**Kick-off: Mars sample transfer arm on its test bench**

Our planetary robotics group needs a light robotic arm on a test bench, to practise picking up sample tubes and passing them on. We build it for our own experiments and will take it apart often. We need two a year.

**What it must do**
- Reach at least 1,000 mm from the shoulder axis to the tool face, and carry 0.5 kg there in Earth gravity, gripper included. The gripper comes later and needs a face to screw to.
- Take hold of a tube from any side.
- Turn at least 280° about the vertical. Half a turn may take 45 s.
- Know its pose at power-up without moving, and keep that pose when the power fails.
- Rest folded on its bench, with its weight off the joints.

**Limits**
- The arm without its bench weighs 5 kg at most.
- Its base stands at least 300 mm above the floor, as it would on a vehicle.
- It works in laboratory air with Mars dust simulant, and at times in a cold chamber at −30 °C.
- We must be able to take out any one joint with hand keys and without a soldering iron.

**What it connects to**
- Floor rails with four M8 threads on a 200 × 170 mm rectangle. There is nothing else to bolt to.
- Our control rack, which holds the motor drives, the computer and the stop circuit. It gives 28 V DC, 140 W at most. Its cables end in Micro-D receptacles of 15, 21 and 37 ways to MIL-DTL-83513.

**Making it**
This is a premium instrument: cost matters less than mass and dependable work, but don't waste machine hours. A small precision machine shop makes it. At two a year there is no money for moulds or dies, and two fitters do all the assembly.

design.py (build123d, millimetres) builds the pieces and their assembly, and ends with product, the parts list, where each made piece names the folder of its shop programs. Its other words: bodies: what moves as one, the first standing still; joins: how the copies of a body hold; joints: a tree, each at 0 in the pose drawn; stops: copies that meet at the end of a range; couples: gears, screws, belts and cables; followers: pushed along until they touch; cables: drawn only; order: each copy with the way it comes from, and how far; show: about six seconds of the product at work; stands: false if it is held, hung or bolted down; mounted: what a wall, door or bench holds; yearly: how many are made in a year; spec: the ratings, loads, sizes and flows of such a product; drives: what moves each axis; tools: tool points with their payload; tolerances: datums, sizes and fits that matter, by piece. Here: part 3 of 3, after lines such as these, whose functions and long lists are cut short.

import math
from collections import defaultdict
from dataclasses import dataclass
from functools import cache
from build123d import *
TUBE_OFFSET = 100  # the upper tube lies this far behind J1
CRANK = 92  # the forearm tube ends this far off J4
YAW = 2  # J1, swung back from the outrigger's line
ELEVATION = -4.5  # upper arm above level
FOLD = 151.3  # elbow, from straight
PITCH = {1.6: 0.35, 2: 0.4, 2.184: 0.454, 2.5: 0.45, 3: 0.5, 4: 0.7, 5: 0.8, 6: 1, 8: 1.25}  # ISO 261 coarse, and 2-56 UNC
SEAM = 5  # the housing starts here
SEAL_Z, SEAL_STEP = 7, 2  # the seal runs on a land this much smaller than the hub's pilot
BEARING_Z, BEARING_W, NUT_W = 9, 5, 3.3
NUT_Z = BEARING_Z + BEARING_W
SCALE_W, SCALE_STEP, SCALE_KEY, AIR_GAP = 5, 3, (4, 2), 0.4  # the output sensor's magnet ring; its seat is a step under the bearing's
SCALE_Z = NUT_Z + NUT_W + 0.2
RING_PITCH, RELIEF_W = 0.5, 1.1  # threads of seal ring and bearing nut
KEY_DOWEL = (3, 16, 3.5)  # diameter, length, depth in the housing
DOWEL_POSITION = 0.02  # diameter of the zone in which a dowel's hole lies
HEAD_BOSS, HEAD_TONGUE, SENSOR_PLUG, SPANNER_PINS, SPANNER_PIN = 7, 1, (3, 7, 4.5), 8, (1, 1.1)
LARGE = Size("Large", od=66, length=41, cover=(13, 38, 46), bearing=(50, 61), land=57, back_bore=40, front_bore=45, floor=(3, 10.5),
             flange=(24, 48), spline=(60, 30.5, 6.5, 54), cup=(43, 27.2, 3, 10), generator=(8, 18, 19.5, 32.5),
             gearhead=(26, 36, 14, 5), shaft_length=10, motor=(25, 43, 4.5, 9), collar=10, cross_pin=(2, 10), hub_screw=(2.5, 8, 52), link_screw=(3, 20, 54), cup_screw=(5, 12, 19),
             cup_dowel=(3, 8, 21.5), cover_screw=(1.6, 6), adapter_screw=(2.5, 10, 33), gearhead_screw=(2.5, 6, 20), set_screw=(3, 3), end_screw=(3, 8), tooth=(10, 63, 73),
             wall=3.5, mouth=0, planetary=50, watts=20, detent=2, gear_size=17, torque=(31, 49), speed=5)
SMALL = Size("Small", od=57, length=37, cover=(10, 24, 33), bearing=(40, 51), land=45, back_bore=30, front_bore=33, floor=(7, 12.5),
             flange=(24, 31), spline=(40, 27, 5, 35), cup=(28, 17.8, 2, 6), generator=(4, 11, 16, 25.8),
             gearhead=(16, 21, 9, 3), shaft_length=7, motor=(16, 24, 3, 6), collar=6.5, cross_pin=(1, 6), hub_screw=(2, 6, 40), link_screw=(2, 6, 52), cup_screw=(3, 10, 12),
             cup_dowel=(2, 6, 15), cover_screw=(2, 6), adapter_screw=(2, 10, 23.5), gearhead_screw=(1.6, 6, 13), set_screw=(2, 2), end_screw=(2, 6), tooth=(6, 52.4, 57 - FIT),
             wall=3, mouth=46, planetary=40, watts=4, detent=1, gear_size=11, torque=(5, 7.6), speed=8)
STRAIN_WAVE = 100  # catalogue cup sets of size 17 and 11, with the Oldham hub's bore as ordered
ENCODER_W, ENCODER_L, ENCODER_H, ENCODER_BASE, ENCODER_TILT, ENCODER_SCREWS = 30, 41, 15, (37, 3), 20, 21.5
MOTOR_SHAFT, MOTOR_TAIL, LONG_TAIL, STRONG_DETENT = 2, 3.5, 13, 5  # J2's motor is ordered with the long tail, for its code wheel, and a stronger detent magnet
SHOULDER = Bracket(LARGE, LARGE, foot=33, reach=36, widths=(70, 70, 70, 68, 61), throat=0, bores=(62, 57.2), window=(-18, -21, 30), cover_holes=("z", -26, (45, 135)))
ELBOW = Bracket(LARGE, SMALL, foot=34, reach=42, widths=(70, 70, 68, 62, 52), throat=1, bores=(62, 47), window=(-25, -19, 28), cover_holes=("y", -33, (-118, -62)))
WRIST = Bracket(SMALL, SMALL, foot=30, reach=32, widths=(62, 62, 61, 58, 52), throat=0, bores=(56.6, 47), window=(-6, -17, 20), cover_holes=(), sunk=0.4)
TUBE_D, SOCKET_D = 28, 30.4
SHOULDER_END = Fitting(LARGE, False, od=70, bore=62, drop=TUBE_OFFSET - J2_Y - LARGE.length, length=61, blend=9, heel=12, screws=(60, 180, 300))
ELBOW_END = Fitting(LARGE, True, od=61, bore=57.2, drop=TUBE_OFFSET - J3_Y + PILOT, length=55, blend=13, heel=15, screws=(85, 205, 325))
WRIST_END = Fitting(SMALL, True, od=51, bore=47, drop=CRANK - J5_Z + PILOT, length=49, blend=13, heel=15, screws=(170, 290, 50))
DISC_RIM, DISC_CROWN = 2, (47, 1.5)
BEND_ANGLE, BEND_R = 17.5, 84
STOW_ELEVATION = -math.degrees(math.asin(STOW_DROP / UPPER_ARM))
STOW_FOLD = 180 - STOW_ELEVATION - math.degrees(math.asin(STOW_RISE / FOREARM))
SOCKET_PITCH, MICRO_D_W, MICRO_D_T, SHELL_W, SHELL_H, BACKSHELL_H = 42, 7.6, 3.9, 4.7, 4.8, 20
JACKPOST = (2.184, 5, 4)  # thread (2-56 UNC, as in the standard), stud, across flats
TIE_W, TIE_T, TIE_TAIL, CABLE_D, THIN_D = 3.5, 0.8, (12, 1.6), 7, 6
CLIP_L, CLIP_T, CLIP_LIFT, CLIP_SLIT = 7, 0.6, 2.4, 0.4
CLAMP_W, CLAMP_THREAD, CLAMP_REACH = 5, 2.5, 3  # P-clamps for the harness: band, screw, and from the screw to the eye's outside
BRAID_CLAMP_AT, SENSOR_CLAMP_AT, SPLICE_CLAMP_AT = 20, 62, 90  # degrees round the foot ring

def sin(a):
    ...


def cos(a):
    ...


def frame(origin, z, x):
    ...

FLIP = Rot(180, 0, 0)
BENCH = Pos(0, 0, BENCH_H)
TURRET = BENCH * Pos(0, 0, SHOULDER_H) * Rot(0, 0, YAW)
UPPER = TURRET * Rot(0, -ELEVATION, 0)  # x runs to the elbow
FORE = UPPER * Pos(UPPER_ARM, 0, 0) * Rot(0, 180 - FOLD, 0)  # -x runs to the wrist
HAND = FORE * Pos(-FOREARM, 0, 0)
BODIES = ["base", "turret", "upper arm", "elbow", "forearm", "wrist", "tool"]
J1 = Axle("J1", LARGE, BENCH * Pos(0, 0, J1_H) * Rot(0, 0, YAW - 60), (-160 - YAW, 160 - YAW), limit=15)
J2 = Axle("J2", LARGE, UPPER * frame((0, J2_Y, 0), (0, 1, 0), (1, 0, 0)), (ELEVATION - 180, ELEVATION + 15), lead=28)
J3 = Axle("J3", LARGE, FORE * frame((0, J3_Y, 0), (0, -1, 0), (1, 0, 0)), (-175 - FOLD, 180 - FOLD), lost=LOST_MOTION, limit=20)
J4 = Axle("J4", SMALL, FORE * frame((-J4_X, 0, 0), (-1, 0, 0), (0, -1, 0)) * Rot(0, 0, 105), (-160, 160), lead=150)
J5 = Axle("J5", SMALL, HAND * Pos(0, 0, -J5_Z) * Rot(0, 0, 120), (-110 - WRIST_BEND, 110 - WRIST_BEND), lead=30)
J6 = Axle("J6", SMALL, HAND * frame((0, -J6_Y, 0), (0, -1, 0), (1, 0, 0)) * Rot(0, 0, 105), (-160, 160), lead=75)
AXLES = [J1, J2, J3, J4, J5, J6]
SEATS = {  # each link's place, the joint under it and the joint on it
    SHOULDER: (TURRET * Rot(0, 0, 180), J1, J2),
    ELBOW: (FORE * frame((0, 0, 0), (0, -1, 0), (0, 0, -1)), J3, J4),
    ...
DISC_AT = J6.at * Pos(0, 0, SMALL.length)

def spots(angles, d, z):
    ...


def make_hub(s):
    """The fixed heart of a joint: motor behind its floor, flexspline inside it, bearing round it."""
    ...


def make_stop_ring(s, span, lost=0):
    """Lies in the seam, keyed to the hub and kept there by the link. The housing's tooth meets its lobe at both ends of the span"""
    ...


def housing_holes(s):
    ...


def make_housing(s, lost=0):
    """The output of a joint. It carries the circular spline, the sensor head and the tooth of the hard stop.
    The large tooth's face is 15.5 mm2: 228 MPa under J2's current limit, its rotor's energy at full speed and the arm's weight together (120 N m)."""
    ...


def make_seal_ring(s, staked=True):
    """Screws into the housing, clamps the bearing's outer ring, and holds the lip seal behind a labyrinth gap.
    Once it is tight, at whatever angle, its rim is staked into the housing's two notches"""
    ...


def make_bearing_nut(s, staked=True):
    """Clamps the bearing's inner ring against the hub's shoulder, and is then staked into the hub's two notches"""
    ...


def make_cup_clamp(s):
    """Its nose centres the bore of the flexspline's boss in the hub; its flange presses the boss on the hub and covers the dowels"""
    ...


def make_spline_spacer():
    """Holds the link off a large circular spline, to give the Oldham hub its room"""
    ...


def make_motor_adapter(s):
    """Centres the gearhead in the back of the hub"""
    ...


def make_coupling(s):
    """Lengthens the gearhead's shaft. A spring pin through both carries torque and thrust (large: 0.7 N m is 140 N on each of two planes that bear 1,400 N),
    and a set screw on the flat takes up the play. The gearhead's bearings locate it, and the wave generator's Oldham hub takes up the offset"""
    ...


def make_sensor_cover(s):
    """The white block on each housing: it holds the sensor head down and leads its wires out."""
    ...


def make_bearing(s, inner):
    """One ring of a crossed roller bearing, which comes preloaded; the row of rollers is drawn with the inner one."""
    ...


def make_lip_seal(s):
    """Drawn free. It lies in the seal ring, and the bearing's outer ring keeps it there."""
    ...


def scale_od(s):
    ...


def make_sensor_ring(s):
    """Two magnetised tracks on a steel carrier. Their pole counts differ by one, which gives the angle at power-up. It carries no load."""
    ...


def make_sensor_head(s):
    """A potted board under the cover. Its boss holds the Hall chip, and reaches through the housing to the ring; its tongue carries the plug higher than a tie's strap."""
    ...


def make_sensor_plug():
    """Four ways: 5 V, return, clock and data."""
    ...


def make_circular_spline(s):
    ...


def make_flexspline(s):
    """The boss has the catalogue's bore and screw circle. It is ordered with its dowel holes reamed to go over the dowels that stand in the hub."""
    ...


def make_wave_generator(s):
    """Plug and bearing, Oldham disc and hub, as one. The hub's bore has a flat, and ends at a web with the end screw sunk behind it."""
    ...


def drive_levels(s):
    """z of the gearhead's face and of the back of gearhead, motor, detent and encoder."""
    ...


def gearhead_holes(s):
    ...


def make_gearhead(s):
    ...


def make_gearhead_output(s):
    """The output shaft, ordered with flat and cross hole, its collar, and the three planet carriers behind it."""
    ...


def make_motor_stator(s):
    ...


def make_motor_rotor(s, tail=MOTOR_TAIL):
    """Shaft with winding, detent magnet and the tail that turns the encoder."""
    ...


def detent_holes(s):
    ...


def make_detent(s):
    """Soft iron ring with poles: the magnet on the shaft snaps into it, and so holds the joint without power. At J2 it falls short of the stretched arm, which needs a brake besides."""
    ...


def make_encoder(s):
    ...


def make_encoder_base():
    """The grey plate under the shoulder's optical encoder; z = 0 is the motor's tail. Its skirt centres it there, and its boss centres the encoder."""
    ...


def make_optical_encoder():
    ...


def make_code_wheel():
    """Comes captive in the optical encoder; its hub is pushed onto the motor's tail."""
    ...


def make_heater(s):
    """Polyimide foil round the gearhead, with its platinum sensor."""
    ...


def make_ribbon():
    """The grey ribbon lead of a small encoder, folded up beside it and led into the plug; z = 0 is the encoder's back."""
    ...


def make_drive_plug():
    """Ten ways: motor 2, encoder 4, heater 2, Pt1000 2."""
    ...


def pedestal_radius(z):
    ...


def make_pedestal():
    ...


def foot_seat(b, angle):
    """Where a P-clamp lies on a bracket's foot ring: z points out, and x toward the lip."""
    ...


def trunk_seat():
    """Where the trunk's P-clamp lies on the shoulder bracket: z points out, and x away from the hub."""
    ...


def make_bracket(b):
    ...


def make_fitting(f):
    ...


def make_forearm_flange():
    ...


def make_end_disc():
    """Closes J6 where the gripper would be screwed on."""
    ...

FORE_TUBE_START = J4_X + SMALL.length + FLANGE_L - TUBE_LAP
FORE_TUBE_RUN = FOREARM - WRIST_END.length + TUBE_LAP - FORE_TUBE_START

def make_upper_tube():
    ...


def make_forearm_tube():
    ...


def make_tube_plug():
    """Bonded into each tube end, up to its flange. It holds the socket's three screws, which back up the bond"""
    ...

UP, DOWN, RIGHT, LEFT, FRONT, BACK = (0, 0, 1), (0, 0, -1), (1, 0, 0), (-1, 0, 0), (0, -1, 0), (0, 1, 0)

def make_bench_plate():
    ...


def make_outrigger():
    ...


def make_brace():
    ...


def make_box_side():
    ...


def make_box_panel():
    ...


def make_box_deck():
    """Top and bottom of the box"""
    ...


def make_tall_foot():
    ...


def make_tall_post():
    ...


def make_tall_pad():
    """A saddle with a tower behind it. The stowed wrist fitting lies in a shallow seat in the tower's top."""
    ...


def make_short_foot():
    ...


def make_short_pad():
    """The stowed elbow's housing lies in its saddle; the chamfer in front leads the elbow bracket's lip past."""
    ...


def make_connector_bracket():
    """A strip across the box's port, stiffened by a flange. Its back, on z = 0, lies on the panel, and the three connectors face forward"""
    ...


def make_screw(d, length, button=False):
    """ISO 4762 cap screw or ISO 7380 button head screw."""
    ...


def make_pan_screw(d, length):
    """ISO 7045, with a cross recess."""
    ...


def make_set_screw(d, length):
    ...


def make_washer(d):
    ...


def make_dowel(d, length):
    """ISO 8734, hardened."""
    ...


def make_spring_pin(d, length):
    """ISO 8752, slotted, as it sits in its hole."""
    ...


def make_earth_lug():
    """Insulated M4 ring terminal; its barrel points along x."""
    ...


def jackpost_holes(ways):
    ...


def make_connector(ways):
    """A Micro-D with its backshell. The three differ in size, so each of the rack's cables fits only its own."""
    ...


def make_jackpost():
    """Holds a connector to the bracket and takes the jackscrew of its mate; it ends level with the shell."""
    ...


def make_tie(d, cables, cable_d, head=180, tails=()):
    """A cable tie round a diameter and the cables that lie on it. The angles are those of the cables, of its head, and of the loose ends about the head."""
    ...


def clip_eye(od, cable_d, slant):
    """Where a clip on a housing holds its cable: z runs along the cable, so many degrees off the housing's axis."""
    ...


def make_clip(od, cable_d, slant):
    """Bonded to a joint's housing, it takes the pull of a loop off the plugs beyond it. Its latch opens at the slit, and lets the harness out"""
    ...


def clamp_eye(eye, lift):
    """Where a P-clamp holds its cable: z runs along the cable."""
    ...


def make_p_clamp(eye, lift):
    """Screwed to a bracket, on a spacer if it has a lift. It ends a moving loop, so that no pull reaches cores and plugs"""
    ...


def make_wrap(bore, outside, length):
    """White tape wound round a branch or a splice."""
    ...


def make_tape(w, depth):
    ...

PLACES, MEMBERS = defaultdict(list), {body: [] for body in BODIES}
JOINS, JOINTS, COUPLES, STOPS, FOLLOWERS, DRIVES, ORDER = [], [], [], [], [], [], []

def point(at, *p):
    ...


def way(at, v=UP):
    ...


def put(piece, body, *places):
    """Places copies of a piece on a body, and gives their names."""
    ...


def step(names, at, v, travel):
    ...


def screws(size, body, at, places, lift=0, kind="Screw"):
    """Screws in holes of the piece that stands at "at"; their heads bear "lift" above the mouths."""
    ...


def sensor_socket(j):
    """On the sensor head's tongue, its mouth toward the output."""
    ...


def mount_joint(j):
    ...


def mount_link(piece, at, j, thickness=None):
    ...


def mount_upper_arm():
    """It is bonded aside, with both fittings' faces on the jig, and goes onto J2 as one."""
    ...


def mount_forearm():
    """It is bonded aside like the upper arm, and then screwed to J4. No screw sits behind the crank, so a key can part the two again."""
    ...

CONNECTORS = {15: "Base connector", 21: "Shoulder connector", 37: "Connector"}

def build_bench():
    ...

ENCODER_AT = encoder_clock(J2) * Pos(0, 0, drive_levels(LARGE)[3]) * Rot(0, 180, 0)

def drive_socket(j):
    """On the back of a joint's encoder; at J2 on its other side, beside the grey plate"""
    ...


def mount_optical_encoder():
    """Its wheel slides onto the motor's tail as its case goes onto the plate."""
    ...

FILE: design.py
def mount_plug(j, encoder):
    """The drive's socket is bonded to its encoder, where a finger reaches it."""
    body, at = BODIES[AXLES.index(j)], drive_socket(j)
    plug = put("Drive plug", body, at)
    ORDER.append(step(plug, at, UP, 10))
    JOINS.append([plug[0], encoder, "glue"])
    if j.size is SMALL:  # the ribbon comes potted into its encoder, is threaded through the link with it, and is folded up last
        ribbon = put("Ribbon lead", body, at)
        ORDER.append({"put": ribbon, "in_place": "threaded"})
        JOINS.append([ribbon[0], encoder, "glue"])


build_bench()
mount_plug(J1, mount_joint(J1))
mount_link("Shoulder bracket", SEATS[SHOULDER][0], J1)
mount_joint(J2)
mount_plug(J2, mount_optical_encoder())
mount_upper_arm()
mount_plug(J3, mount_joint(J3))
mount_link("Elbow bracket", SEATS[ELBOW][0], J3)
mount_plug(J4, mount_forearm())
mount_plug(J5, mount_joint(J5))
mount_link("Wrist bracket", SEATS[WRIST][0], J5)
mount_plug(J6, mount_joint(J6))
mount_link("End disc", DISC_AT, J6, DISC_RIM)

# ---------------------------------------------------------------- harness: each point is given in the frame of its link
FRAMES = dict(zip(BODIES, (BENCH, TURRET, UPPER, FORE, FORE, HAND, HAND)))
BRAID, SLEEVE, WIRE_D = "#a87a4c fabric", "white fabric", 1.2
RED, BLUE, BLACK, WHITE, GREEN = (f"{colour} plastic" for colour in ("red", "blue", "black", "white", "green"))
DRIVE_CORES, SENSOR_CORES = (WHITE, BLACK, WHITE, RED), (RED, WHITE, BLUE, BLACK)
NECK_TIE_Z, UPPER_TIES_X, FORE_TIES_X = 79, (83, 274, 485, 519, 531), (-110, -434)
J4_TIE_Z, J5_TIE_Z, J6_TIE_Z = 31, 32.5, 34.5  # beyond the sensors' plugs, which end at 28.5 and slide off over the strap
TIES = {  # what it goes round, where its cables lie, their diameter; its head and loose ends
    "Pedestal tie": (round(2 * pedestal_radius(NECK_TIE_Z - TIE_W / 2), 2), (0, 65, 81), CABLE_D, -83, (170, 55)), "Upper tube tie": (TUBE_D, (-12, 12), CABLE_D),
    "Shoulder tube tie": (TUBE_D, (-12, 12, 36), CABLE_D, 180, (60, -60)), "Lead tie": (SMALL.motor[0], (0,), THIN_D - 2, 110),
    "Forearm tube tie": (TUBE_D, (0,), THIN_D), "Wrist tube tie": (TUBE_D, (0,), THIN_D, 125, (25, -70)),
    "Housing tie": (SMALL.od, (0,), THIN_D), "Branch tie": (CABLE_D, (0,), THIN_D), "Motor tie": (SMALL.motor[0], (-20, 20), 3.2, 110)}
WRAPS = {"Trunk wrap": (17, 19, 2.5), "Junction wrap": (CABLE_D, 14, 28), "Long wrap": (THIN_D, 9, 34), "Short wrap": (THIN_D, 9, 18),
         "Narrow wrap": (CABLE_D, 9.5, 3), "Small wrap": (THIN_D, 8.5, 2.5)}  # bore, outside, length
CLIPS = {"Wrist clip": (SMALL.od, THIN_D, 90)}  # housing, cable, slant
CLAMPS = {"Trunk clamp": (CABLE_D, 0), "Braid clamp": (2 * THIN_D, 7), "Sensor clamp": (THIN_D, 0), "Splice clamp": (THIN_D - 1, 0)}  # eye, lift
CABLES = []


def heading(body, p, v):
    return FRAMES[body] * Location(Plane(p, z_dir=v))


def tie(piece, body, at, host=None):
    """Puts a tie on, and gives the places of the cables in it."""
    (d, angles, cable_d, *_), name = TIES[piece], put(piece, body, at)
    ORDER.append({"put": name, "in_place": "tied"})
    JOINS.extend([[name[0], host, "tie"]] if host else [])
    return [at * p for p in spots(angles, d + cable_d, 0)]


def clip(piece, j, angle, z):
    """Bonds a clip to a joint's housing, and gives the places where a cable enters and leaves it."""
    k, at = AXLES.index(j), j.at * Rot(0, 0, angle) * Pos(0, 0, z)
    name = put(piece, BODIES[k + 1], at)
    ORDER.append(step(name, at, RIGHT, 10))
    JOINS.append([name[0], f"{j.size.name} housing-{k % 3 + 1}", "glue"])
    return [at * clip_eye(*CLIPS[piece]) * Pos(0, 0, side * CLIP_L / 2) for side in (-1, 1)]


def p_clamp(piece, body, at):
    """Screws a P-clamp to a bracket, and gives the places where a cable enters and leaves it."""
    eye, lift = CLAMPS[piece]
    ORDER.extend([step(put(piece, body, at), at, UP, 10), *screws((CLAMP_THREAD, lift + 5), body, at, [Pos()], lift + 2 * CLIP_T)])
    return [at * clamp_eye(eye, lift) * Pos(0, 0, side * CLAMP_W / 2) for side in (-1, 1)]


def branch_tie(body, p, v, side):
    """Holds a thin cable beside a thick one, and gives the places of both."""
    at = FRAMES[body] * frame(p, v, Vector(v).cross(Vector(side)).cross(Vector(v)))
    return at, *tie("Branch tie", body, at)


def wrap(piece, body, p, v):
    """Puts a wrap on, and gives the places where a cable enters and leaves it."""
    at = heading(body, p, v)
    ORDER.append({"put": put(piece, body, at), "in_place": "wound"})
    return [at * Pos(0, 0, side * WRAPS[piece][2] / 2) for side in (-1, 1)]


def lay(d, finish, *route):
    """A cable along a route of body names, points on that body, points in the product, and places whose z it follows."""
    knots, body = [], None
    for item in route:
        if isinstance(item, str):
            body = item
        elif isinstance(item, Location):
            knots.append((body, item.position, Vector(way(item))))
        else:
            knots.append((body, item if isinstance(item, Vector) else (FRAMES[body] * Pos(*item)).position, None))
    chords = [(b[1] - a[1]).normalized() for a, b in zip(knots, knots[1:])]
    tangents = [2 * chords[0], *[a + b for a, b in zip(chords, chords[1:])], 2 * chords[-1]]
    CABLES.append({"d": d, "finish": finish, "through": [[b, [round(c, 2) for c in p], [round(c, 3) for c in v or t.normalized()]] for (b, p, v), t in zip(knots, tangents)]})


def wires(colours, body, *route):
    """The cores that fan out side by side from the end of a braid to a plug."""
    for k, colour in enumerate(colours):
        aside = (k - (len(colours) - 1) / 2) * (WIRE_D + 0.2)
        lay(WIRE_D, colour, body, *[p * Pos(0, aside, 0) if isinstance(p, Location) else type(p)(Vector(p) + Vector(0.5, 0.5, 1) * aside) for p in route])


def sensor_pins(j):
    """The mouth of a joint's sensor plug, z pointing into it."""
    return sensor_socket(j) * Pos(0, 0, SENSOR_PLUG[2]) * FLIP


def plug_pins(j):
    return drive_socket(j) * Pos(3, 0, 9.5) * FLIP


def lay_heater_leads(j):
    """Along the motor, from the heater's tab to the drive's plug"""
    s, (_, tab, terminals, _, back), at = j.size, drive_levels(j.size), j.hub * Rot(0, 0, -j.lead)
    stations = ((s.gearhead[0] / 2 + 1.1, tab + 4), (s.motor[0] / 2 + 1.5, tab - 6), (s.motor[0] / 2 + 1.5, terminals + 8 if j is J2 else back))
    plug = drive_socket(j) * Pos(-1, 0, 6) * Rot(0, 110, 0) if j is J2 else at * Pos(7, 0, back - 6) * Rot(0, -130, 0)
    wires((WHITE, WHITE), BODIES[AXLES.index(j)], *[at * Pos(r, 0, z) * FLIP for r, z in stations], plug)


def lay_base():
    """Four cables turn out of the box's port and rise: one to J1's drive, two to J2, and the main one round the pedestal."""
    def port(piece, aside=0):
        """From a connector's backshell, a half turn upward and out through the port."""
        at, r = PLACES[piece][0] * Pos(aside, 0, BACKSHELL_H), 3.2 * CABLE_D
        return at, at * Pos(0, -r, r) * Rot(90, 0, 0), at * Pos(0, -2 * r, 0) * FLIP

    bands = [wrap("Trunk wrap", "base", p, (-3, 0, 7))[0] for p in ((80, -161, -66), (77, -161, -59))]
    strand = [[band * Pos(x, y, 1) for band in bands] for x, y in ((-4.7, 2.6), (-2.5, -4.4), (3.9, -3.6), (3.3, 3.3))]
    lay(THIN_D, BRAID, "base", *port("Base connector"), (-8, -150, -186), (68, -157, -150), (90, -158, -100), *strand[0], (55, -151, -52), (37, -138, -67), (36, -132, -104), (24, -104, -134),
        (4, -40, -120), plug_pins(J1) * Pos(0, 0, -50), plug_pins(J1))

    # J2's two braids pass the pedestal's tie and hang in a loop behind it: 305 mm to their clamp on the turret
    neck, *behind = tie("Pedestal tie", "base", BENCH * Pos(0, 0, NECK_TIE_Z) * Rot(0, 0, -15), "Pedestal-1")
    shoulder = SEATS[SHOULDER][0]
    clamp = p_clamp("Braid clamp", "turret", shoulder * foot_seat(SHOULDER, BRAID_CLAMP_AT) * Rot(0, 0, 90))
    outer, inner = [[p * Pos(0, side * THIN_D / 2, 0) for p in clamp] for side in (-1, 1)]
    ends = [heading("turret", p, (0.45, -0.6, 1)) for p in ((-33, -50, 18), (-27, -53, 15))]
    lay(THIN_D, BRAID, "base", *port("Shoulder connector", -3), (26, -150, -190), (79, -163, -150), (90, -165, -100), *strand[1], (65, -160, -22), (58, -147, 8), (52, -112, 24), (45, -55, 35),
        (41, -1, 39), (26, 20, 52), behind[1].position, (10, 45, 96), (18, 90, 85), (6, 103, 55), (-8, 73, 44), (-20, 33, 62), (-30, 3, 77), "turret", (-38, -17, -87), (-44, -23, -60),
        *outer, (-43, -32, -3), ends[0])
    lay(THIN_D, BRAID, "base", *port("Shoulder connector", 3), (33, -148, -194), (86, -163, -152), (97, -164, -100), *strand[2], (72, -161, -20), (65, -149, 12), (58, -113, 28), (50, -53, 39),
        (45, 1, 44), (28, 14, 57), behind[0].position, (18, 43, 95), (25, 86, 83), (10, 95, 59), (-6, 69, 51), (-20, 31, 70), (-28, -1, 84), "turret", (-32, -21, -84), (-38, -26, -60),
        *inner, (-37, -35, -4), ends[1])
    lay(1.5, WHITE, "turret", (-27, -12, -94), (-27, -25, -86), (-35, -30, -60), *[p * Pos(4, 0, 0) for p in clamp], (-35, -39, -6), (-29, -51, 8), ends[1].position)  # the shields' drain wire
    plug = ENCODER_AT * frame((0, ENCODER_L - ENCODER_W / 2 + 11, ENCODER_BASE[1] + 5.5), FRONT, UP)
    wires((RED, BLACK, WHITE, BLUE), "turret", ends[0], (-27, -57, 33), (-19, -59, 41), plug)
    wires((RED, BLUE, WHITE), "turret", ends[1], (-22, -56, 30), (-15, -45, 36), (-9, -35, 28), plug_pins(J2))
    wires((RED, BLUE), "turret", drive_socket(J2) * Pos(3, 6.5, 4) * Rot(-90, 0, 0), (6, -48, 21), heading("turret", (5, -44, LARGE.motor[0] / 2 - 1), DOWN))
    lay(WIRE_D, BLACK, "turret", ends[1], (-24, -60, 19), (-22, -63, 10), (-23, -62, -6), (-17, -58, -31), (-9, -52, -47), (-2, -44, -50), (9, -38, -42), sensor_pins(J1))

    # The trunk has 420 mm from the pedestal's tie to its clamp, of which J1's range takes 320; from there to the tube's first tie it has 170 mm, of which J2's takes 160
    first, second = branch_tie("base", (-2, -82, 49), (-1, 0.1, 0.55), UP), branch_tie("base", (-19, -79, 59), (-1, 0.25, 0.62), UP)
    third = branch_tie("turret", (-62, -24, -59), (-0.2, 0.55, 1), RIGHT)
    lay(CABLE_D, BRAID, "base", *port("Connector"), (66, -143, -188), (96, -156, -150), (97, -157, -100), *strand[3], (71, -154, -19), (63, -142, 16), (56, -106, 35), (46, -57, 47), (29, -32, 60), neck.position,
        (47, 3, 92), (77, -7, 82), (74, -63, 55), (49, -86, 36), (19, -87, 39), first[0], second[0], "turret", (-47, -55, -94), third[0], (-60, -8, -29), (-46, 5, -5),
        *p_clamp("Trunk clamp", "turret", shoulder * trunk_seat() * Rot(0, 0, 25)), (-21, 20, 33), (1, 20, 44), "upper arm", (23, 39, 41), *SHOULDER_WRAP)
    end = wrap("Small wrap", "turret", (0, -39.8, -34.8), (1, -0.15, 0))[1]
    lay(THIN_D, BRAID, "base", first[1], second[1], "turret", (-42, -54, -89), third[1], (-50, -15, -44), (-37, -17, -37), (-28, -27, -35),
        *p_clamp("Sensor clamp", "turret", shoulder * foot_seat(SHOULDER, SENSOR_CLAMP_AT)), end)
    wires(SENSOR_CORES, "turret", end, (12, -38, -35), sensor_pins(J1))

    pedestal_lug, shelf_lug = [at * Pos(16, 0, 2.4) * Rot(0, 90, 0) for at in PLACES["Earth lug"][::-1]]
    lay(2.5, GREEN, "base", pedestal_lug, (50, -48, 10), (80, -62, 13), (131, -68, 14), (156, -86, 1), (162, -108, -24), (160, -124, -63), (152, -132, -110), (146, -133, -208), shelf_lug * FLIP)


def lay_upper_arm():
    """Two cables run along the top of the tube: one to J3's drive, one on round the elbow."""
    ties = [tie("Upper tube tie" if k else "Shoulder tube tie", "upper arm", UPPER * frame((x, TUBE_OFFSET, 0), RIGHT, (0, -sin(12), cos(12))), "Upper tube-1") for k, x in enumerate(UPPER_TIES_X)]
    back, front = zip(*[t[:2] for t in ties])
    out, drive = SHOULDER_WRAP[1], heading("upper arm", (585, 158, 24), (0.2, 1, -0.4))
    lay(CABLE_D, BRAID, "upper arm", out, back[0], (170, 102, 25), back[1], (370, 101, 21), *back[2:4], back[4].position, (558, 104, 26), (574, 127, 31), drive)
    wires(DRIVE_CORES, "upper arm", drive, (589, 181, 19), (590, 191, 9), plug_pins(J3))
    knots = [wrap("Narrow wrap", "upper arm", (x, 91, 18.5), RIGHT)[0] for x in (497, 505)]
    # The loop round the elbow is 465 mm long
    lay(CABLE_D, BRAID, "upper arm", out, front[0], (170, 95, 21), front[1], (370, 93, 18), front[2], *knots, front[3], front[4].position, (558, 94, 27),
        "elbow", (-5, 114, 40), (73, 157, 77), (130, 148, 84), (118, 76, 62), (122, 14, 38), (86, 2, 5), *ELBOW_WRAP)
    end = wrap("Small wrap", "upper arm", (57, 68, -4), (-1, -0.05, -0.15))[1]
    lay(THIN_D - 1, BRAID, "upper arm", out, (69, 87, 17), ties[0][2], (95, 78, 6), (86, 68, -1), end)
    wires(SENSOR_CORES, "upper arm", end, (42, 70, -2), sensor_pins(J2))


def lay_forearm():
    """From the splice at the elbow to J3's sensor, to J4, and along the back of the tube to the wrist."""
    splice = ELBOW_WRAP[1]
    # Two sleeved branches stay the splice, one tied to J4's motor and one clamped to the bracket; the cores beyond them are slack
    lead, = tie("Lead tie", "elbow", FORE * frame((-1, 0, 0), LEFT, DOWN), "Small motor stator-1")
    end = lead * Pos(0, 0, TIE_W)
    lay(THIN_D - 2, SLEEVE, "elbow", splice, (31, 0, -13.5), (15, 0, -12), lead, end)
    wires(DRIVE_CORES, "elbow", end, (-10, -3, -13), (-6, -9, -15), (14, -11, -12), (30, -7, -7), plug_pins(J4))
    anchor = p_clamp("Splice clamp", "elbow", SEATS[ELBOW][0] * foot_seat(ELBOW, SPLICE_CLAMP_AT) * Rot(0, 0, -90))
    lay(THIN_D - 1, SLEEVE, "elbow", splice.position, (41, 13, -8), *anchor)
    wires(SENSOR_CORES, "elbow", anchor[1], (41, 36, -4), (39, 40, 1), sensor_pins(J3))
    housing, = tie("Housing tie", "forearm", J4.at * Pos(0, 0, J4_TIE_Z) * Rot(0, 0, -50), "Small housing-1")
    middle = (-FORE_TUBE_START - FORE_TUBE_RUN / 2, 0, -CRANK / 2)
    stations = [((FORE_TIES_X[0], 0, 0), LEFT, (0, -sin(15), cos(15))), (middle, (-cos(BEND_ANGLE), 0, -sin(BEND_ANGLE)), BACK), ((FORE_TIES_X[1], 0, -CRANK), LEFT, BACK)]
    ties = [tie(piece, "forearm", FORE * frame(*station), "Forearm tube-1")[0] for piece, station in zip(("Forearm tube tie", "Forearm tube tie", "Wrist tube tie"), stations)]
    fork, sensor = wrap("Short wrap", "forearm", (-94, -11, 23), (-1, 0.45, -0.45)), wrap("Short wrap", "forearm", (-94, 13, 37), (1, -0.1, -0.05))
    lay(THIN_D, BRAID, "elbow", splice.position, (41, -8, -34), (38, -26, -42), (36, -48, -31), (24, -49, 5), (-7, -33, 31), "forearm", (-44, -17, 30), housing.position, *fork, ties[0].position, (-124, 2, 17), (-152, 15, 7), (-203, 19, -18), ties[1],
        (-360, 18, -74), ties[2], *WRIST_WRAP)
    end = heading("forearm", (-80, 11, 35), (1, -0.1, -0.25))
    lay(THIN_D - 2, BRAID, "forearm", fork[1].position, (-114, -2, 26), (-114, 10, 35), *sensor, end)
    wires(SENSOR_CORES, "forearm", end, sensor_pins(J4))


def lay_wrist():
    """A loop round J5 to its sensor and to J6's drive, and a last one over the wrist to J6's sensor."""
    splice = WRIST_WRAP[1]
    wires(DRIVE_CORES, "forearm", splice, (-476, 18, -121), (-484, 9, -139), plug_pins(J5))
    housing, = tie("Housing tie", "wrist", J5.at * Pos(0, 0, J5_TIE_Z) * Rot(0, 0, -70), "Small housing-2")
    fork = wrap("Short wrap", "wrist", (-11, 46, -49), (1, -0.9, -0.15))
    tool, = tie("Housing tie", "tool", J6.at * Pos(0, 0, J6_TIE_Z) * Rot(0, 0, -17), "Small housing-3")  # it ends J6's loop
    # J5's loop is 185 mm long
    lay(THIN_D, BRAID, "forearm", splice, (-471, 54, -106), (-463, 92, -103), (-473, 108, -83), "wrist", (-11, 101, -68), (-26, 70, -52), *fork, *clip("Wrist clip", J5, -52, 12), (29, 28, -56),
        *wrap("Long wrap", "wrist", (56, 32, -39), (1, 0.12, 0.72)), (97, 31, 8),
        *wrap("Short wrap", "wrist", (89, 10, 53), (-0.45, -0.55, 1)), (61, -18, 88), "tool", (26, -38, 98), (4, -44, 72), (-1, -47, 47), (0, -55, 36.5), tool, tool * Pos(0, 0, 2.5))
    wires(SENSOR_CORES, "tool", tool * Pos(0, 0, 2.5), (-3, -70.5, 32.5), (-7.5, -67.5, 32.3), sensor_pins(J6))
    wires(SENSOR_CORES, "wrist", fork[0].position, (-23, 52, -44), (-23, 42, -35), (-18, 31, -32), sensor_pins(J5))
    end = heading("wrist", (4, 45, -2), (-0.3, -0.6, 1))
    lay(THIN_D - 2, BRAID, "wrist", fork[1].position, (9, 33, -48), housing.position, (23, 28, -27), (11, 47, -13), end)
    wires(DRIVE_CORES, "wrist", end, (3, 39, 3), plug_pins(J6))


SHOULDER_WRAP = wrap("Junction wrap", "upper arm", (44, 72, 30), (0.85, 1, -0.33))
ELBOW_WRAP = wrap("Short wrap", "elbow", (54, 0, -7), (-1, 0, -0.4))
WRIST_WRAP = wrap("Short wrap", "forearm", (-457, 27, -99), (-1, 0.9, -0.45))
lay_base()
lay_upper_arm()
lay_forearm()
lay_wrist()
for axle in AXLES:
    lay_heater_leads(axle)
for copy, axle in enumerate(AXLES[3:], 1):  # a tie holds each ribbon to its encoder
    tie("Motor tie", BODIES[AXLES.index(axle)], drive_socket(axle) * Pos(0, 0, -3) * Rot(0, 0, 180), f"Small encoder-{copy}")

if __name__ == "__main__":
    assembly = Compound(children=[
        *[at * make_bench_plate() for at in PLACES["Bench plate"]],  # Bench plate
        *[at * make_box_side() for at in PLACES["Box side"]],  # Box side
        *[at * make_brace() for at in PLACES["Brace"]],  # Brace
        *[at * make_tall_post() for at in PLACES["Tall cradle post"]],  # Tall cradle post
        *[at * make_tall_pad() for at in PLACES["Tall cradle pad"]],  # Tall cradle pad
        *[at * make_tall_foot() for at in PLACES["Tall cradle foot"]],  # Tall cradle foot
        *[at * make_short_foot() for at in PLACES["Short cradle foot"]],  # Short cradle foot
        *[at * make_short_pad() for at in PLACES["Short cradle pad"]],  # Short cradle pad
        *[at * make_connector_bracket() for at in PLACES["Connector bracket"]],  # Connector bracket
        *[at * make_connector(15) for at in PLACES["Base connector"]],  # Base connector
        *[at * make_connector(21) for at in PLACES["Shoulder connector"]],  # Shoulder connector
        *[at * make_connector(37) for at in PLACES["Connector"]],  # Connector
        *[at * make_jackpost() for at in PLACES["Jackpost"]],  # Jackpost
        *[at * make_box_deck() for at in PLACES["Box deck"]],  # Box deck
        *[at * make_box_panel() for at in PLACES["Box panel"]],  # Box panel
        *[at * make_outrigger() for at in PLACES["Outrigger"]],  # Outrigger
        *[at * make_earth_lug() for at in PLACES["Earth lug"]],  # Earth lug
        *[at * make_pedestal() for at in PLACES["Pedestal"]],  # Pedestal
        *[at * make_tape(50, 60) for at in PLACES["Plate tape"]],  # Plate tape
        *[at * make_tape(20, 40) for at in PLACES["Outrigger tape"]],  # Outrigger tape
        *[at * make_drive_plug() for at in PLACES["Drive plug"]],  # Drive plug
        *[at * make_sensor_plug() for at in PLACES["Sensor plug"]],  # Sensor plug
        *[at * make_bracket(SHOULDER) for at in PLACES["Shoulder bracket"]],  # Shoulder bracket
        *[at * make_encoder_base() for at in PLACES["Encoder base"]],  # Encoder base
        *[at * make_optical_encoder() for at in PLACES["Optical encoder"]],  # Optical encoder
        *[at * make_code_wheel() for at in PLACES["Code wheel"]],  # Code wheel
        *[at * make_fitting(SHOULDER_END) for at in PLACES["Shoulder fitting"]],  # Shoulder fitting
        *[at * make_upper_tube() for at in PLACES["Upper tube"]],  # Upper tube
        *[at * make_tube_plug() for at in PLACES["Tube plug"]],  # Tube plug
        *[at * make_fitting(ELBOW_END) for at in PLACES["Elbow fitting"]],  # Elbow fitting
        *[at * make_bracket(ELBOW) for at in PLACES["Elbow bracket"]],  # Elbow bracket
        *[at * make_ribbon() for at in PLACES["Ribbon lead"]],  # Ribbon lead
        *[at * make_forearm_flange() for at in PLACES["Forearm flange"]],  # Forearm flange
        *[at * make_forearm_tube() for at in PLACES["Forearm tube"]],  # Forearm tube
        *[at * make_fitting(WRIST_END) for at in PLACES["Wrist fitting"]],  # Wrist fitting
        *[at * make_bracket(WRIST) for at in PLACES["Wrist bracket"]],  # Wrist bracket
        *[at * make_end_disc() for at in PLACES["End disc"]],  # End disc
        *[at * make_wrap(*WRAPS["Junction wrap"]) for at in PLACES["Junction wrap"]],  # Junction wrap
        *[at * make_wrap(*WRAPS["Short wrap"]) for at in PLACES["Short wrap"]],  # Short wrap
        *[at * make_wrap(*WRAPS["Trunk wrap"]) for at in PLACES["Trunk wrap"]],  # Trunk wrap
        *[at * make_tie(*TIES["Pedestal tie"]) for at in PLACES["Pedestal tie"]],  # Pedestal tie
        *[at * make_tie(*TIES["Branch tie"]) for at in PLACES["Branch tie"]],  # Branch tie
        *[at * make_tie(*TIES["Upper tube tie"]) for at in PLACES["Upper tube tie"]],  # Upper tube tie
        *[at * make_tie(*TIES["Housing tie"]) for at in PLACES["Housing tie"]],  # Housing tie
        *[at * make_tie(*TIES["Forearm tube tie"]) for at in PLACES["Forearm tube tie"]],  # Forearm tube tie
        *[at * make_tie(*TIES["Wrist tube tie"]) for at in PLACES["Wrist tube tie"]],  # Wrist tube tie
        *[at * make_wrap(*WRAPS["Long wrap"]) for at in PLACES["Long wrap"]],  # Long wrap
        *[at * make_wrap(*WRAPS["Narrow wrap"]) for at in PLACES["Narrow wrap"]],  # Narrow wrap
        *[at * make_wrap(*WRAPS["Small wrap"]) for at in PLACES["Small wrap"]],  # Small wrap
        *[at * make_tie(*TIES["Motor tie"]) for at in PLACES["Motor tie"]],  # Motor tie
        *[at * make_tie(*TIES["Shoulder tube tie"]) for at in PLACES["Shoulder tube tie"]],  # Shoulder tube tie
        *[at * make_tie(*TIES["Lead tie"]) for at in PLACES["Lead tie"]],  # Lead tie
        *[at * make_p_clamp(*CLAMPS["Trunk clamp"]) for at in PLACES["Trunk clamp"]],  # Trunk clamp
        *[at * make_p_clamp(*CLAMPS["Braid clamp"]) for at in PLACES["Braid clamp"]],  # Braid clamp
        *[at * make_p_clamp(*CLAMPS["Sensor clamp"]) for at in PLACES["Sensor clamp"]],  # Sensor clamp
        *[at * make_p_clamp(*CLAMPS["Splice clamp"]) for at in PLACES["Splice clamp"]],  # Splice clamp
        *[at * make_clip(*CLIPS["Wrist clip"]) for at in PLACES["Wrist clip"]],  # Wrist clip
        *[at * make_gearhead(LARGE) for at in PLACES["Large gearhead"]],  # Large gearhead
        *[at * make_gearhead_output(LARGE) for at in PLACES["Large gearhead output"]],  # Large gearhead output
        *[at * make_motor_stator(LARGE) for at in PLACES["Large motor stator"]],  # Large motor stator
        *[at * make_motor_rotor(LARGE) for at in PLACES["Large motor rotor"]],  # Large motor rotor
        *[at * make_motor_rotor(LARGE, LONG_TAIL) for at in PLACES["Large motor rotor long"]],  # Large motor rotor long
        *[at * make_detent(LARGE) for at in PLACES["Large detent"]],  # Large detent
        *[at * make_encoder(LARGE) for at in PLACES["Large encoder"]],  # Large encoder
        *[at * make_heater(LARGE) for at in PLACES["Large heater"]],  # Large heater
        *[at * make_coupling(LARGE) for at in PLACES["Large coupling"]],  # Large coupling
        *[at * make_sensor_head(LARGE) for at in PLACES["Large sensor head"]],  # Large sensor head
        *[at * make_motor_adapter(LARGE) for at in PLACES["Large motor adapter"]],  # Large motor adapter
        *[at * make_hub(LARGE) for at in PLACES["Large hub"]],  # Large hub
        *[at * make_housing(LARGE) for at in PLACES["Large housing"]],  # Large housing
        *[at * make_housing(LARGE, J3.lost) for at in PLACES["Large elbow housing"]],  # Large elbow housing
        *[at * make_bearing(LARGE, inner=True) for at in PLACES["Large bearing inner"]],  # Large bearing inner
        *[at * make_bearing(LARGE, inner=False) for at in PLACES["Large bearing outer"]],  # Large bearing outer
        *[at * make_flexspline(LARGE) for at in PLACES["Large flexspline"]],  # Large flexspline
        *[at * make_circular_spline(LARGE) for at in PLACES["Large circular spline"]],  # Large circular spline
        *[at * make_wave_generator(LARGE) for at in PLACES["Large wave generator"]],  # Large wave generator
        *[at * make_sensor_ring(LARGE) for at in PLACES["Large sensor ring"]],  # Large sensor ring
        *[at * make_bearing_nut(LARGE) for at in PLACES["Large bearing nut"]],  # Large bearing nut
        *[at * make_lip_seal(LARGE) for at in PLACES["Large lip seal"]],  # Large lip seal
        *[at * make_seal_ring(LARGE) for at in PLACES["Large seal ring"]],  # Large seal ring
        *[at * make_stop_ring(LARGE, 320) for at in PLACES["Large stop ring 320"]],  # Large stop ring 320
        *[at * make_cup_clamp(LARGE) for at in PLACES["Large flexspline clamp"]],  # Large flexspline clamp
        *[at * make_spline_spacer() for at in PLACES["Large spline spacer"]],  # Large spline spacer
        *[at * make_sensor_cover(LARGE) for at in PLACES["Large sensor cover"]],  # Large sensor cover
        *[at * make_stop_ring(LARGE, 195) for at in PLACES["Large stop ring 195"]],  # Large stop ring 195
        *[at * make_stop_ring(LARGE, J3.span, J3.lost) for at in PLACES["Large stop ring 355"]],  # Large stop ring 355
        *[at * make_gearhead(SMALL) for at in PLACES["Small gearhead"]],  # Small gearhead
        *[at * make_gearhead_output(SMALL) for at in PLACES["Small gearhead output"]],  # Small gearhead output
        *[at * make_motor_stator(SMALL) for at in PLACES["Small motor stator"]],  # Small motor stator
        *[at * make_motor_rotor(SMALL) for at in PLACES["Small motor rotor"]],  # Small motor rotor
        *[at * make_detent(SMALL) for at in PLACES["Small detent"]],  # Small detent
        *[at * make_encoder(SMALL) for at in PLACES["Small encoder"]],  # Small encoder
        *[at * make_heater(SMALL) for at in PLACES["Small heater"]],  # Small heater
        *[at * make_coupling(SMALL) for at in PLACES["Small coupling"]],  # Small coupling
        *[at * make_sensor_head(SMALL) for at in PLACES["Small sensor head"]],  # Small sensor head
        *[at * make_motor_adapter(SMALL) for at in PLACES["Small motor adapter"]],  # Small motor adapter
        *[at * make_hub(SMALL) for at in PLACES["Small hub"]],  # Small hub
        *[at * make_housing(SMALL) for at in PLACES["Small housing"]],  # Small housing
        *[at * make_bearing(SMALL, inner=True) for at in PLACES["Small bearing inner"]],  # Small bearing inner
        *[at * make_bearing(SMALL, inner=False) for at in PLACES["Small bearing outer"]],  # Small bearing outer
        *[at * make_flexspline(SMALL) for at in PLACES["Small flexspline"]],  # Small flexspline
        *[at * make_circular_spline(SMALL) for at in PLACES["Small circular spline"]],  # Small circular spline
        *[at * make_wave_generator(SMALL) for at in PLACES["Small wave generator"]],  # Small wave generator
        *[at * make_sensor_ring(SMALL) for at in PLACES["Small sensor ring"]],  # Small sensor ring
        *[at * make_bearing_nut(SMALL) for at in PLACES["Small bearing nut"]],  # Small bearing nut
        *[at * make_lip_seal(SMALL) for at in PLACES["Small lip seal"]],  # Small lip seal
        *[at * make_seal_ring(SMALL) for at in PLACES["Small seal ring"]],  # Small seal ring
        *[at * make_stop_ring(SMALL, 320) for at in PLACES["Small stop ring 320"]],  # Small stop ring 320
        *[at * make_cup_clamp(SMALL) for at in PLACES["Small flexspline clamp"]],  # Small flexspline clamp
        *[at * make_sensor_cover(SMALL) for at in PLACES["Small sensor cover"]],  # Small sensor cover
        *[at * make_stop_ring(SMALL, 220) for at in PLACES["Small stop ring 220"]],  # Small stop ring 220
        *[at * make_screw(2.5, 6, button=True) for at in PLACES["Button screw M2.5x6"]],  # Button screw M2.5x6

        *[at * make_dowel(2.5, 6) for at in PLACES["Dowel 2.5x6"]],  # Dowel 2.5x6
        *[at * make_dowel(2, 6) for at in PLACES["Dowel 2x6"]],  # Dowel 2x6
        *[at * make_dowel(3, 16) for at in PLACES["Dowel 3x16"]],  # Dowel 3x16
        *[at * make_dowel(3, 8) for at in PLACES["Dowel 3x8"]],  # Dowel 3x8
        *[at * make_dowel(4, 12) for at in PLACES["Dowel 4x12"]],  # Dowel 4x12
        *[at * make_pan_screw(1.6, 6) for at in PLACES["Pan screw M1.6x6"]],  # Pan screw M1.6x6
        *[at * make_pan_screw(2, 6) for at in PLACES["Pan screw M2x6"]],  # Pan screw M2x6
        *[at * make_screw(1.6, 6) for at in PLACES["Screw M1.6x6"]],  # Screw M1.6x6
        *[at * make_screw(1.6, 8) for at in PLACES["Screw M1.6x8"]],  # Screw M1.6x8
        *[at * make_screw(2.5, 10) for at in PLACES["Screw M2.5x10"]],  # Screw M2.5x10
        *[at * make_screw(2.5, 12) for at in PLACES["Screw M2.5x12"]],  # Screw M2.5x12
        *[at * make_screw(2.5, 5) for at in PLACES["Screw M2.5x5"]],  # Screw M2.5x5
        *[at * make_screw(2.5, 6) for at in PLACES["Screw M2.5x6"]],  # Screw M2.5x6
        *[at * make_screw(2.5, 8) for at in PLACES["Screw M2.5x8"]],  # Screw M2.5x8
        *[at * make_screw(2, 10) for at in PLACES["Screw M2x10"]],  # Screw M2x10
        *[at * make_screw(2, 6) for at in PLACES["Screw M2x6"]],  # Screw M2x6
        *[at * make_screw(2, 8) for at in PLACES["Screw M2x8"]],  # Screw M2x8
        *[at * make_screw(3, 10) for at in PLACES["Screw M3x10"]],  # Screw M3x10
        *[at * make_screw(3, 20) for at in PLACES["Screw M3x20"]],  # Screw M3x20
        *[at * make_screw(3, 8) for at in PLACES["Screw M3x8"]],  # Screw M3x8
        *[at * make_screw(4, 10) for at in PLACES["Screw M4x10"]],  # Screw M4x10
        *[at * make_screw(4, 12) for at in PLACES["Screw M4x12"]],  # Screw M4x12
        *[at * make_screw(4, 16) for at in PLACES["Screw M4x16"]],  # Screw M4x16
        *[at * make_screw(4, 25) for at in PLACES["Screw M4x25"]],  # Screw M4x25
        *[at * make_screw(5, 12) for at in PLACES["Screw M5x12"]],  # Screw M5x12
        *[at * make_screw(5, 16) for at in PLACES["Screw M5x16"]],  # Screw M5x16
        *[at * make_screw(6, 25) for at in PLACES["Screw M6x25"]],  # Screw M6x25
        *[at * make_screw(8, 35) for at in PLACES["Screw M8x35"]],  # Screw M8x35
        *[at * make_screw(8, 50) for at in PLACES["Screw M8x50"]],  # Screw M8x50
        *[at * make_set_screw(2, 2) for at in PLACES["Set screw M2x2"]],  # Set screw M2x2
        *[at * make_set_screw(3, 3) for at in PLACES["Set screw M3x3"]],  # Set screw M3x3
        *[at * make_spring_pin(1, 6) for at in PLACES["Spring pin 1x6"]],  # Spring pin 1x6
        *[at * make_spring_pin(2, 10) for at in PLACES["Spring pin 2x10"]],  # Spring pin 2x10
        *[at * make_washer(2) for at in PLACES["Washer M2"]],  # Washer M2
        *[at * make_washer(3) for at in PLACES["Washer M3"]],  # Washer M3
        *[at * make_washer(4) for at in PLACES["Washer M4"]],  # Washer M4
        *[at * make_washer(5) for at in PLACES["Washer M5"]],  # Washer M5
    ])


# ---------------------------------------------------------------- the product
# The anodising is done in a sulphuric bath, dyed and sealed in hot water
GOLD, BRONZE, PALE, GREY, STEEL = "#c9b673 anodised aluminium", "#6b5a3e anodised aluminium", "#bfb38c titanium", "titanium", "stainless steel"
HARD, SOFT, TITANIUM = "aluminium 7075-T6", "aluminium 6061-T6", "titanium grade 2"
STAINLESS, DUCTILE, HARDENED = "stainless steel 303", "stainless steel 304", "stainless steel 420"


def made(material, finish, *names, **more):
    return {name: {"folder": name.lower().replace(" ", "_"), "material": material, "finish": finish, **more} for name in names}


def bought(what, finish, material, **grams):
    """The parts of one bought unit, each with its mass."""
    return {name.replace("_", " "): {"bought": what, "finish": finish, "material": material, "grams": g} for name, g in grams.items()}


def thread(male, d, z0, z1):
    return {"threads": [{"male": male, "d": d, "pitch": RING_PITCH, "from": [0, 0, z0], "to": [0, 0, z1]}]}


def tapped_in(holes):
    return [{"male": False, "d": holes.d, "pitch": PITCH[holes.d], "from": point(p, 0, 0, 0), "to": point(p, 0, 0, -holes.depth)} for p in holes.places]


def joint_pieces(s):
    (bore, outside), big, nut_end = s.bearing, s is LARGE, NUT_Z + NUT_W
    gearmotor = f"DC motor {s.motor[0]} mm, brushed, 24 V {s.watts} W, with planetary gearbox {s.planetary}:1 on two ball bearings, encoder and magnetic detent brake {s.detent} mNm"
    gearmotor += f" ({STRONG_DETENT} mNm with the long rotor)" if big else ""
    pieces = {  # nuts and seal rings are uncoated, and go on with MoS2 paste, so that they don't gall in the titanium
        **made(TITANIUM, GREY, "hub", **thread(True, bore - 1, NUT_Z + 0.5, SCALE_Z)), **made(DUCTILE, STEEL, "bearing nut", set=True, **thread(False, bore - 1, NUT_Z, nut_end)),
        **made(TITANIUM, PALE, *[j.housing for j in AXLES if j.size is s], **thread(False, outside + 1, SEAM, BEARING_Z - 0.8)),
        **made(DUCTILE, STEEL, "seal ring", set=True, **thread(True, outside + 1, SEAM, BEARING_Z - 0.8)),
        **made(*((HARDENED, "blackened steel") if big else (HARD, BRONZE)), *[f"stop ring {j.span}" for j in AXLES if j.size is s]),
        **made(STAINLESS, STEEL, "flexspline clamp", "coupling"), **made(HARD, GOLD, "motor adapter", *["spline spacer"] * big), **made("acetal (POM)", "white plastic", "sensor cover"),
        **bought(f"thin crossed roller bearing {bore}x{outside}x{BEARING_W} (RAU{bore}05), preloaded, 440C", STEEL, "stainless steel 420", bearing_inner=17 if big else 14, bearing_outer=15 if big else 12),
        **bought(f"strain wave gear set size {s.gear_size}, {STRAIN_WAVE}:1, with Oldham hub", STEEL, "stainless steel 420",
                 circular_spline=60 if big else 22, flexspline=25 if big else 10, wave_generator=55 if big else 18),
        **bought(gearmotor, STEEL, "stainless steel 420", gearhead=45 if big else 14, gearhead_output=35 if big else 9, detent=7 if big else 3),
        **bought(gearmotor, "copper", "copper", **({"motor_rotor": 30, "motor_rotor_long": 30} if big else {"motor_rotor": 7})),
        **bought(gearmotor, "blackened steel", "mild steel S235", motor_stator=70 if big else 18), **bought(gearmotor, "black plastic", "PBT-GF30", encoder=7 if big else 2),
        **bought(f"spring-loaded PTFE lip seal {s.land - SEAL_STEP}x{outside - 2}x2", "dark grey plastic", "PTFE", lip_seal=1),
        **bought(f"two-track magnetic nonius ring {bore - SCALE_STEP}x{scale_od(s)}x{SCALE_W}, radial, keyed", "blackened steel", "stainless steel 430", sensor_ring=22 if big else 18),
        **bought("absolute magnetic encoder read head for nonius rings, 18 bit, SSI, 5 V", "black plastic", "PBT-GF30", sensor_head=1),
        **bought(f"polyimide foil heater 28 V {4 if big else 2} W with Pt1000 sensor", "#b8651b plastic", "PET", heater=1 if big else 0.5)}
    pieces["lip seal"]["flexible"] = pieces["heater"]["flexible"] = True
    pieces["gearhead"]["threads"] = tapped_in(gearhead_holes(s))
    if big:
        pieces["detent"]["threads"] = tapped_in(detent_holes(s))
    return {f"{s.name} {name}": {**p, **({"folder": f"{s.name.lower()}_{p['folder']}"} if "folder" in p else {})} for name, p in pieces.items()}


# Screws are A4-80; those of the flexsplines are of class 12.9 and grip 77 and 15 N m by friction, 120 and 29 N m with their dowels, as in the gear's catalogue
# Those on the arm and the set screws are set with thread locker, which "joins" doesn't list
STANDARDS = {"Screw": "ISO4762", "Button screw": "ISO7380", "Pan screw": "ISO7045", "Set screw": "ISO4026", "Washer": "ISO7089"}
PIECES = {
    **joint_pieces(LARGE), **joint_pieces(SMALL),
    **made(HARD, GOLD, "Pedestal", "Shoulder bracket", "Elbow bracket", "Wrist bracket", "Shoulder fitting", "Elbow fitting", "Wrist fitting", "Forearm flange", "End disc", "Tube plug", "Tall cradle post"),
    **made(SOFT, GOLD, "Upper tube", "Forearm tube", "Tall cradle foot", "Short cradle foot", "Box panel"),
    **made(SOFT, "aluminium", "Bench plate", "Outrigger", "Brace", "Box side", "Box deck"), **made("aluminium 5052-H32", "aluminium", "Connector bracket"),
    **made("PTFE", "white plastic", "Tall cradle pad", "Short cradle pad"),
    **bought("optical encoder 30 mm, 500 lines, 5 V", "black plastic", "PBT-GF30", Optical_encoder=13, Code_wheel=1), **bought("encoder mounting plate 37 mm", "grey plastic", "PBT-GF30", Encoder_base=3),
    **bought("ribbon cable 10-way", "light grey plastic", "PVC", Ribbon_lead=1), **bought("keyed and latched plug and socket 10-way, 1.5 A a pin", "black plastic", "PBT-GF30", Drive_plug=1.5),
    **bought("keyed and latched plug and socket 4-way, 1 A a pin", "white plastic", "PBT-GF30", Sensor_plug=0.2), **bought("Micro-D jackpost 2-56 UNC", STEEL, STAINLESS, Jackpost=0.3),
    **{name: {"bought": f"Micro-D connector {ways}-way, 3 A a pin, with backshell and 2-56 UNC threads", "finish": "nickel", "material": SOFT, "grams": ways // 3, "threads": tapped_in(jackpost_holes(ways))}
       for ways, name in CONNECTORS.items()},
    **bought("insulated ring terminal M4", "blue plastic", "copper", Earth_lug=1),
    **bought("masking tape 50 x 60", "#1668c0 plastic", "PET", Plate_tape=0.5), **bought("masking tape 20 x 40", "#1668c0 plastic", "PET", Outrigger_tape=0.2),
    **{name: {"bought": "releasable cable tie 3.5 mm", "finish": "white plastic", "material": "PA6", "grams": 0.6, "flexible": True} for name in PLACES if name.endswith(" tie")},
    **{name: {"bought": f"latching adhesive cable clip {cable_d} mm for a curved face", "finish": "white plastic", "material": "PA6", "grams": 0.5} for name, (_, cable_d, _) in CLIPS.items()},
    **{name: {"bought": f"P-clamp {eye} mm for M{CLAMP_THREAD}" + f", with {lift} mm spacer" * bool(lift), "finish": "white paint" if name == "Trunk clamp" else GOLD, "material": "aluminium 5052-H32"}
       for name, (eye, lift) in CLAMPS.items()},
    **{name: {"bought": "glass cloth tape wrap", "finish": "white fabric", "material": "fabric", "grams": 0.5} for name in PLACES if name.endswith(" wrap")},
    **{name: {"bought": f"hardened stainless dowel pin ISO 8734 {name.split()[1]} m6", "finish": STEEL, "material": "stainless steel 420"} for name in PLACES if name.startswith("Dowel")},
    **{name: {"bought": f"slotted spring pin ISO 8752 {name.split()[2]}", "finish": STEEL, "material": "stainless spring steel 301"} for name in PLACES if name.startswith("Spring pin")},
    **{name: {"bought": f"{STANDARDS[name.rpartition(' ')[0]]} {name.rpartition(' ')[2]}", "finish": STEEL} for name in PLACES if name.rpartition(" ")[0] in STANDARDS}}
PIECES["Jackpost"]["threads"] = [{"male": True, "d": JACKPOST[0], "pitch": PITCH[JACKPOST[0]], "from": [0, 0, 0], "to": [0, 0, -JACKPOST[1]]}]
TOLERANCES = {name: {"general": "ISO 2768-mK", "features": [  # circular spline and link go over these two dowels
    {"at": point(p, 0, 0, -KEY_DOWEL[2] / 2), "size": "H7", "position": DOWEL_POSITION} for p in housing_holes(LARGE)[1].places]} for name in ("Large housing", "Large elbow housing")}
PAYLOAD = 0.5

product = {
    "name": "Mars sample-handling arm on its test bench",
    "yearly": 2,
    "pieces": PIECES,
    "bodies": MEMBERS,
    "joins": JOINS,
    "tolerances": TOLERANCES,
    "joints": JOINTS,
    "stops": STOPS,
    "couples": COUPLES,
    "followers": FOLLOWERS,
    "drives": DRIVES,
    "tools": [{"on": "End disc-1", "at": point(DISC_AT, 0, 0, DISC_RIM + DISC_CROWN[1]), "payload_kg": PAYLOAD}],
    # The drives, the computer and the stop circuit stand in a rack of their own; its cable ends at the three connectors.
    # 28 V, fused at 5 A: six current-controlled drives and six heater switches, which the Pt1000s open at 40 C. All at once, with the drives' own 0.3 A, draw 2.9 A.
    #   J2 is limited to 0.85 A and fused at 1 A: 23.4 mN m/A x 5,050 x 49% gives 49 N m. J3 is limited to 0.35 A (20 N m) and J1 to 0.26 A (15 N m), fused at 0.4 and 0.315 A.
    #   J4 to J6 are limited to 0.16 A and fused at 0.25 A: 24 mN m/A x 4,040 x 49% gives 7.6 N m. Each heater (0.14 A, 0.07 A) is fused at 0.25 A.
    #   A blocked tool then tilts J4's bearing, which bears 62 N m, with 18 N m from J3; J1's limit falls with the tool's distance from its axis, to 60 N sideways (30 N m).
    #   The twist between motor encoder and output sensor shows a joint that another one overloads, and stops all six.
    #   At full speed a large rotor holds 0.15 J and a small one 0.017 J. On a hard stop that adds 45 and 7.2 N m to the limit: 60 N m at J1, 94 at J2, 65 at J3 and 14.8 at the wrist,
    #   under the gears' momentary peaks of 108 and 25 N m and under what the flexsplines' screws and dowels carry.
    #   The two-channel stop button, an output sensor that reads 0.5 degrees past its range, or a power cut drops the relays of this rail, and their closed contacts short each motor's winding.
    #   That brakes a rotor from full speed in some 15 ms, under 1 mm at the tool, to a creep at which its detent catches and holds it.
    #   J2's detent alone falls short of the stretched arm's 26 N m, and the spring-applied brake that it needs isn't in yet.
    # 5 V, fused at 1 A, stays live at a stop: motor encoders, output sensors and the Pt1000 bridges.
    # Base connector, 11 of 15 pins: J1's motor, encoder, heater, Pt1000 and shield, through the box and up the pedestal.
    # Shoulder connector, 12 of 21 pins: J2's motor, heater and Pt1000 in one braid, its encoder in the other, and their shields.
    # Connector, 36 of 37 pins: of J3 to J6 the motors 8, encoders 8, heaters 5 and Pt1000s 5; the six output sensors' data 6 and clock 1; 5 V and its return 2; shield 1.
    #   The 5 V, the clock and the returns of heaters and Pt1000s are shared, and are spliced in the wraps where the branches leave. Every branch ends in a plug.
    # Cores are 26 AWG, good for 2.2 A; no fuse is larger than the pins behind it. The green wire bonds the pedestal to the connector bracket.
    "cables": CABLES,
    "order": ORDER,
    "show": [
        {"move": {"J2": -50, "J3": -70, "J5": -60}, "seconds": 1.1},
        {"move": {"J1": -55, "J2": -30, "J3": -215, "J4": 90, "J5": -45}, "seconds": 1.4},
        {"move": {"J6": 150}, "seconds": 0.6},
        {"move": {"J1": 50, "J2": -70, "J3": -205, "J4": -60, "J5": -130, "J6": -30}, "seconds": 1.3},
        {"move": {"J1": -YAW, "J2": -10, "J3": 0, "J4": 90, "J5": 0, "J6": 0}, "seconds": 1.5},
        {"move": {"J2": round(ELEVATION - STOW_ELEVATION, 2), "J3": round(STOW_FOLD - FOLD - 0.01, 2)}, "seconds": 0.8}],
    "stands": False,
    "mounted": ["Box deck-1"],  # four M8 anchors hold it down, as the stretched arm would tip a loose bench
    "spec": {"grams": 34300,
             "volts": 28, "watts": 140,
             "loads": [{"on": "End disc-1", "newtons": round(9.81 * PAYLOAD, 1), "way": list(DOWN)}, *[{"joint": j.name, "newton_metres": j.size.torque[0]} for j in AXLES]]},
}
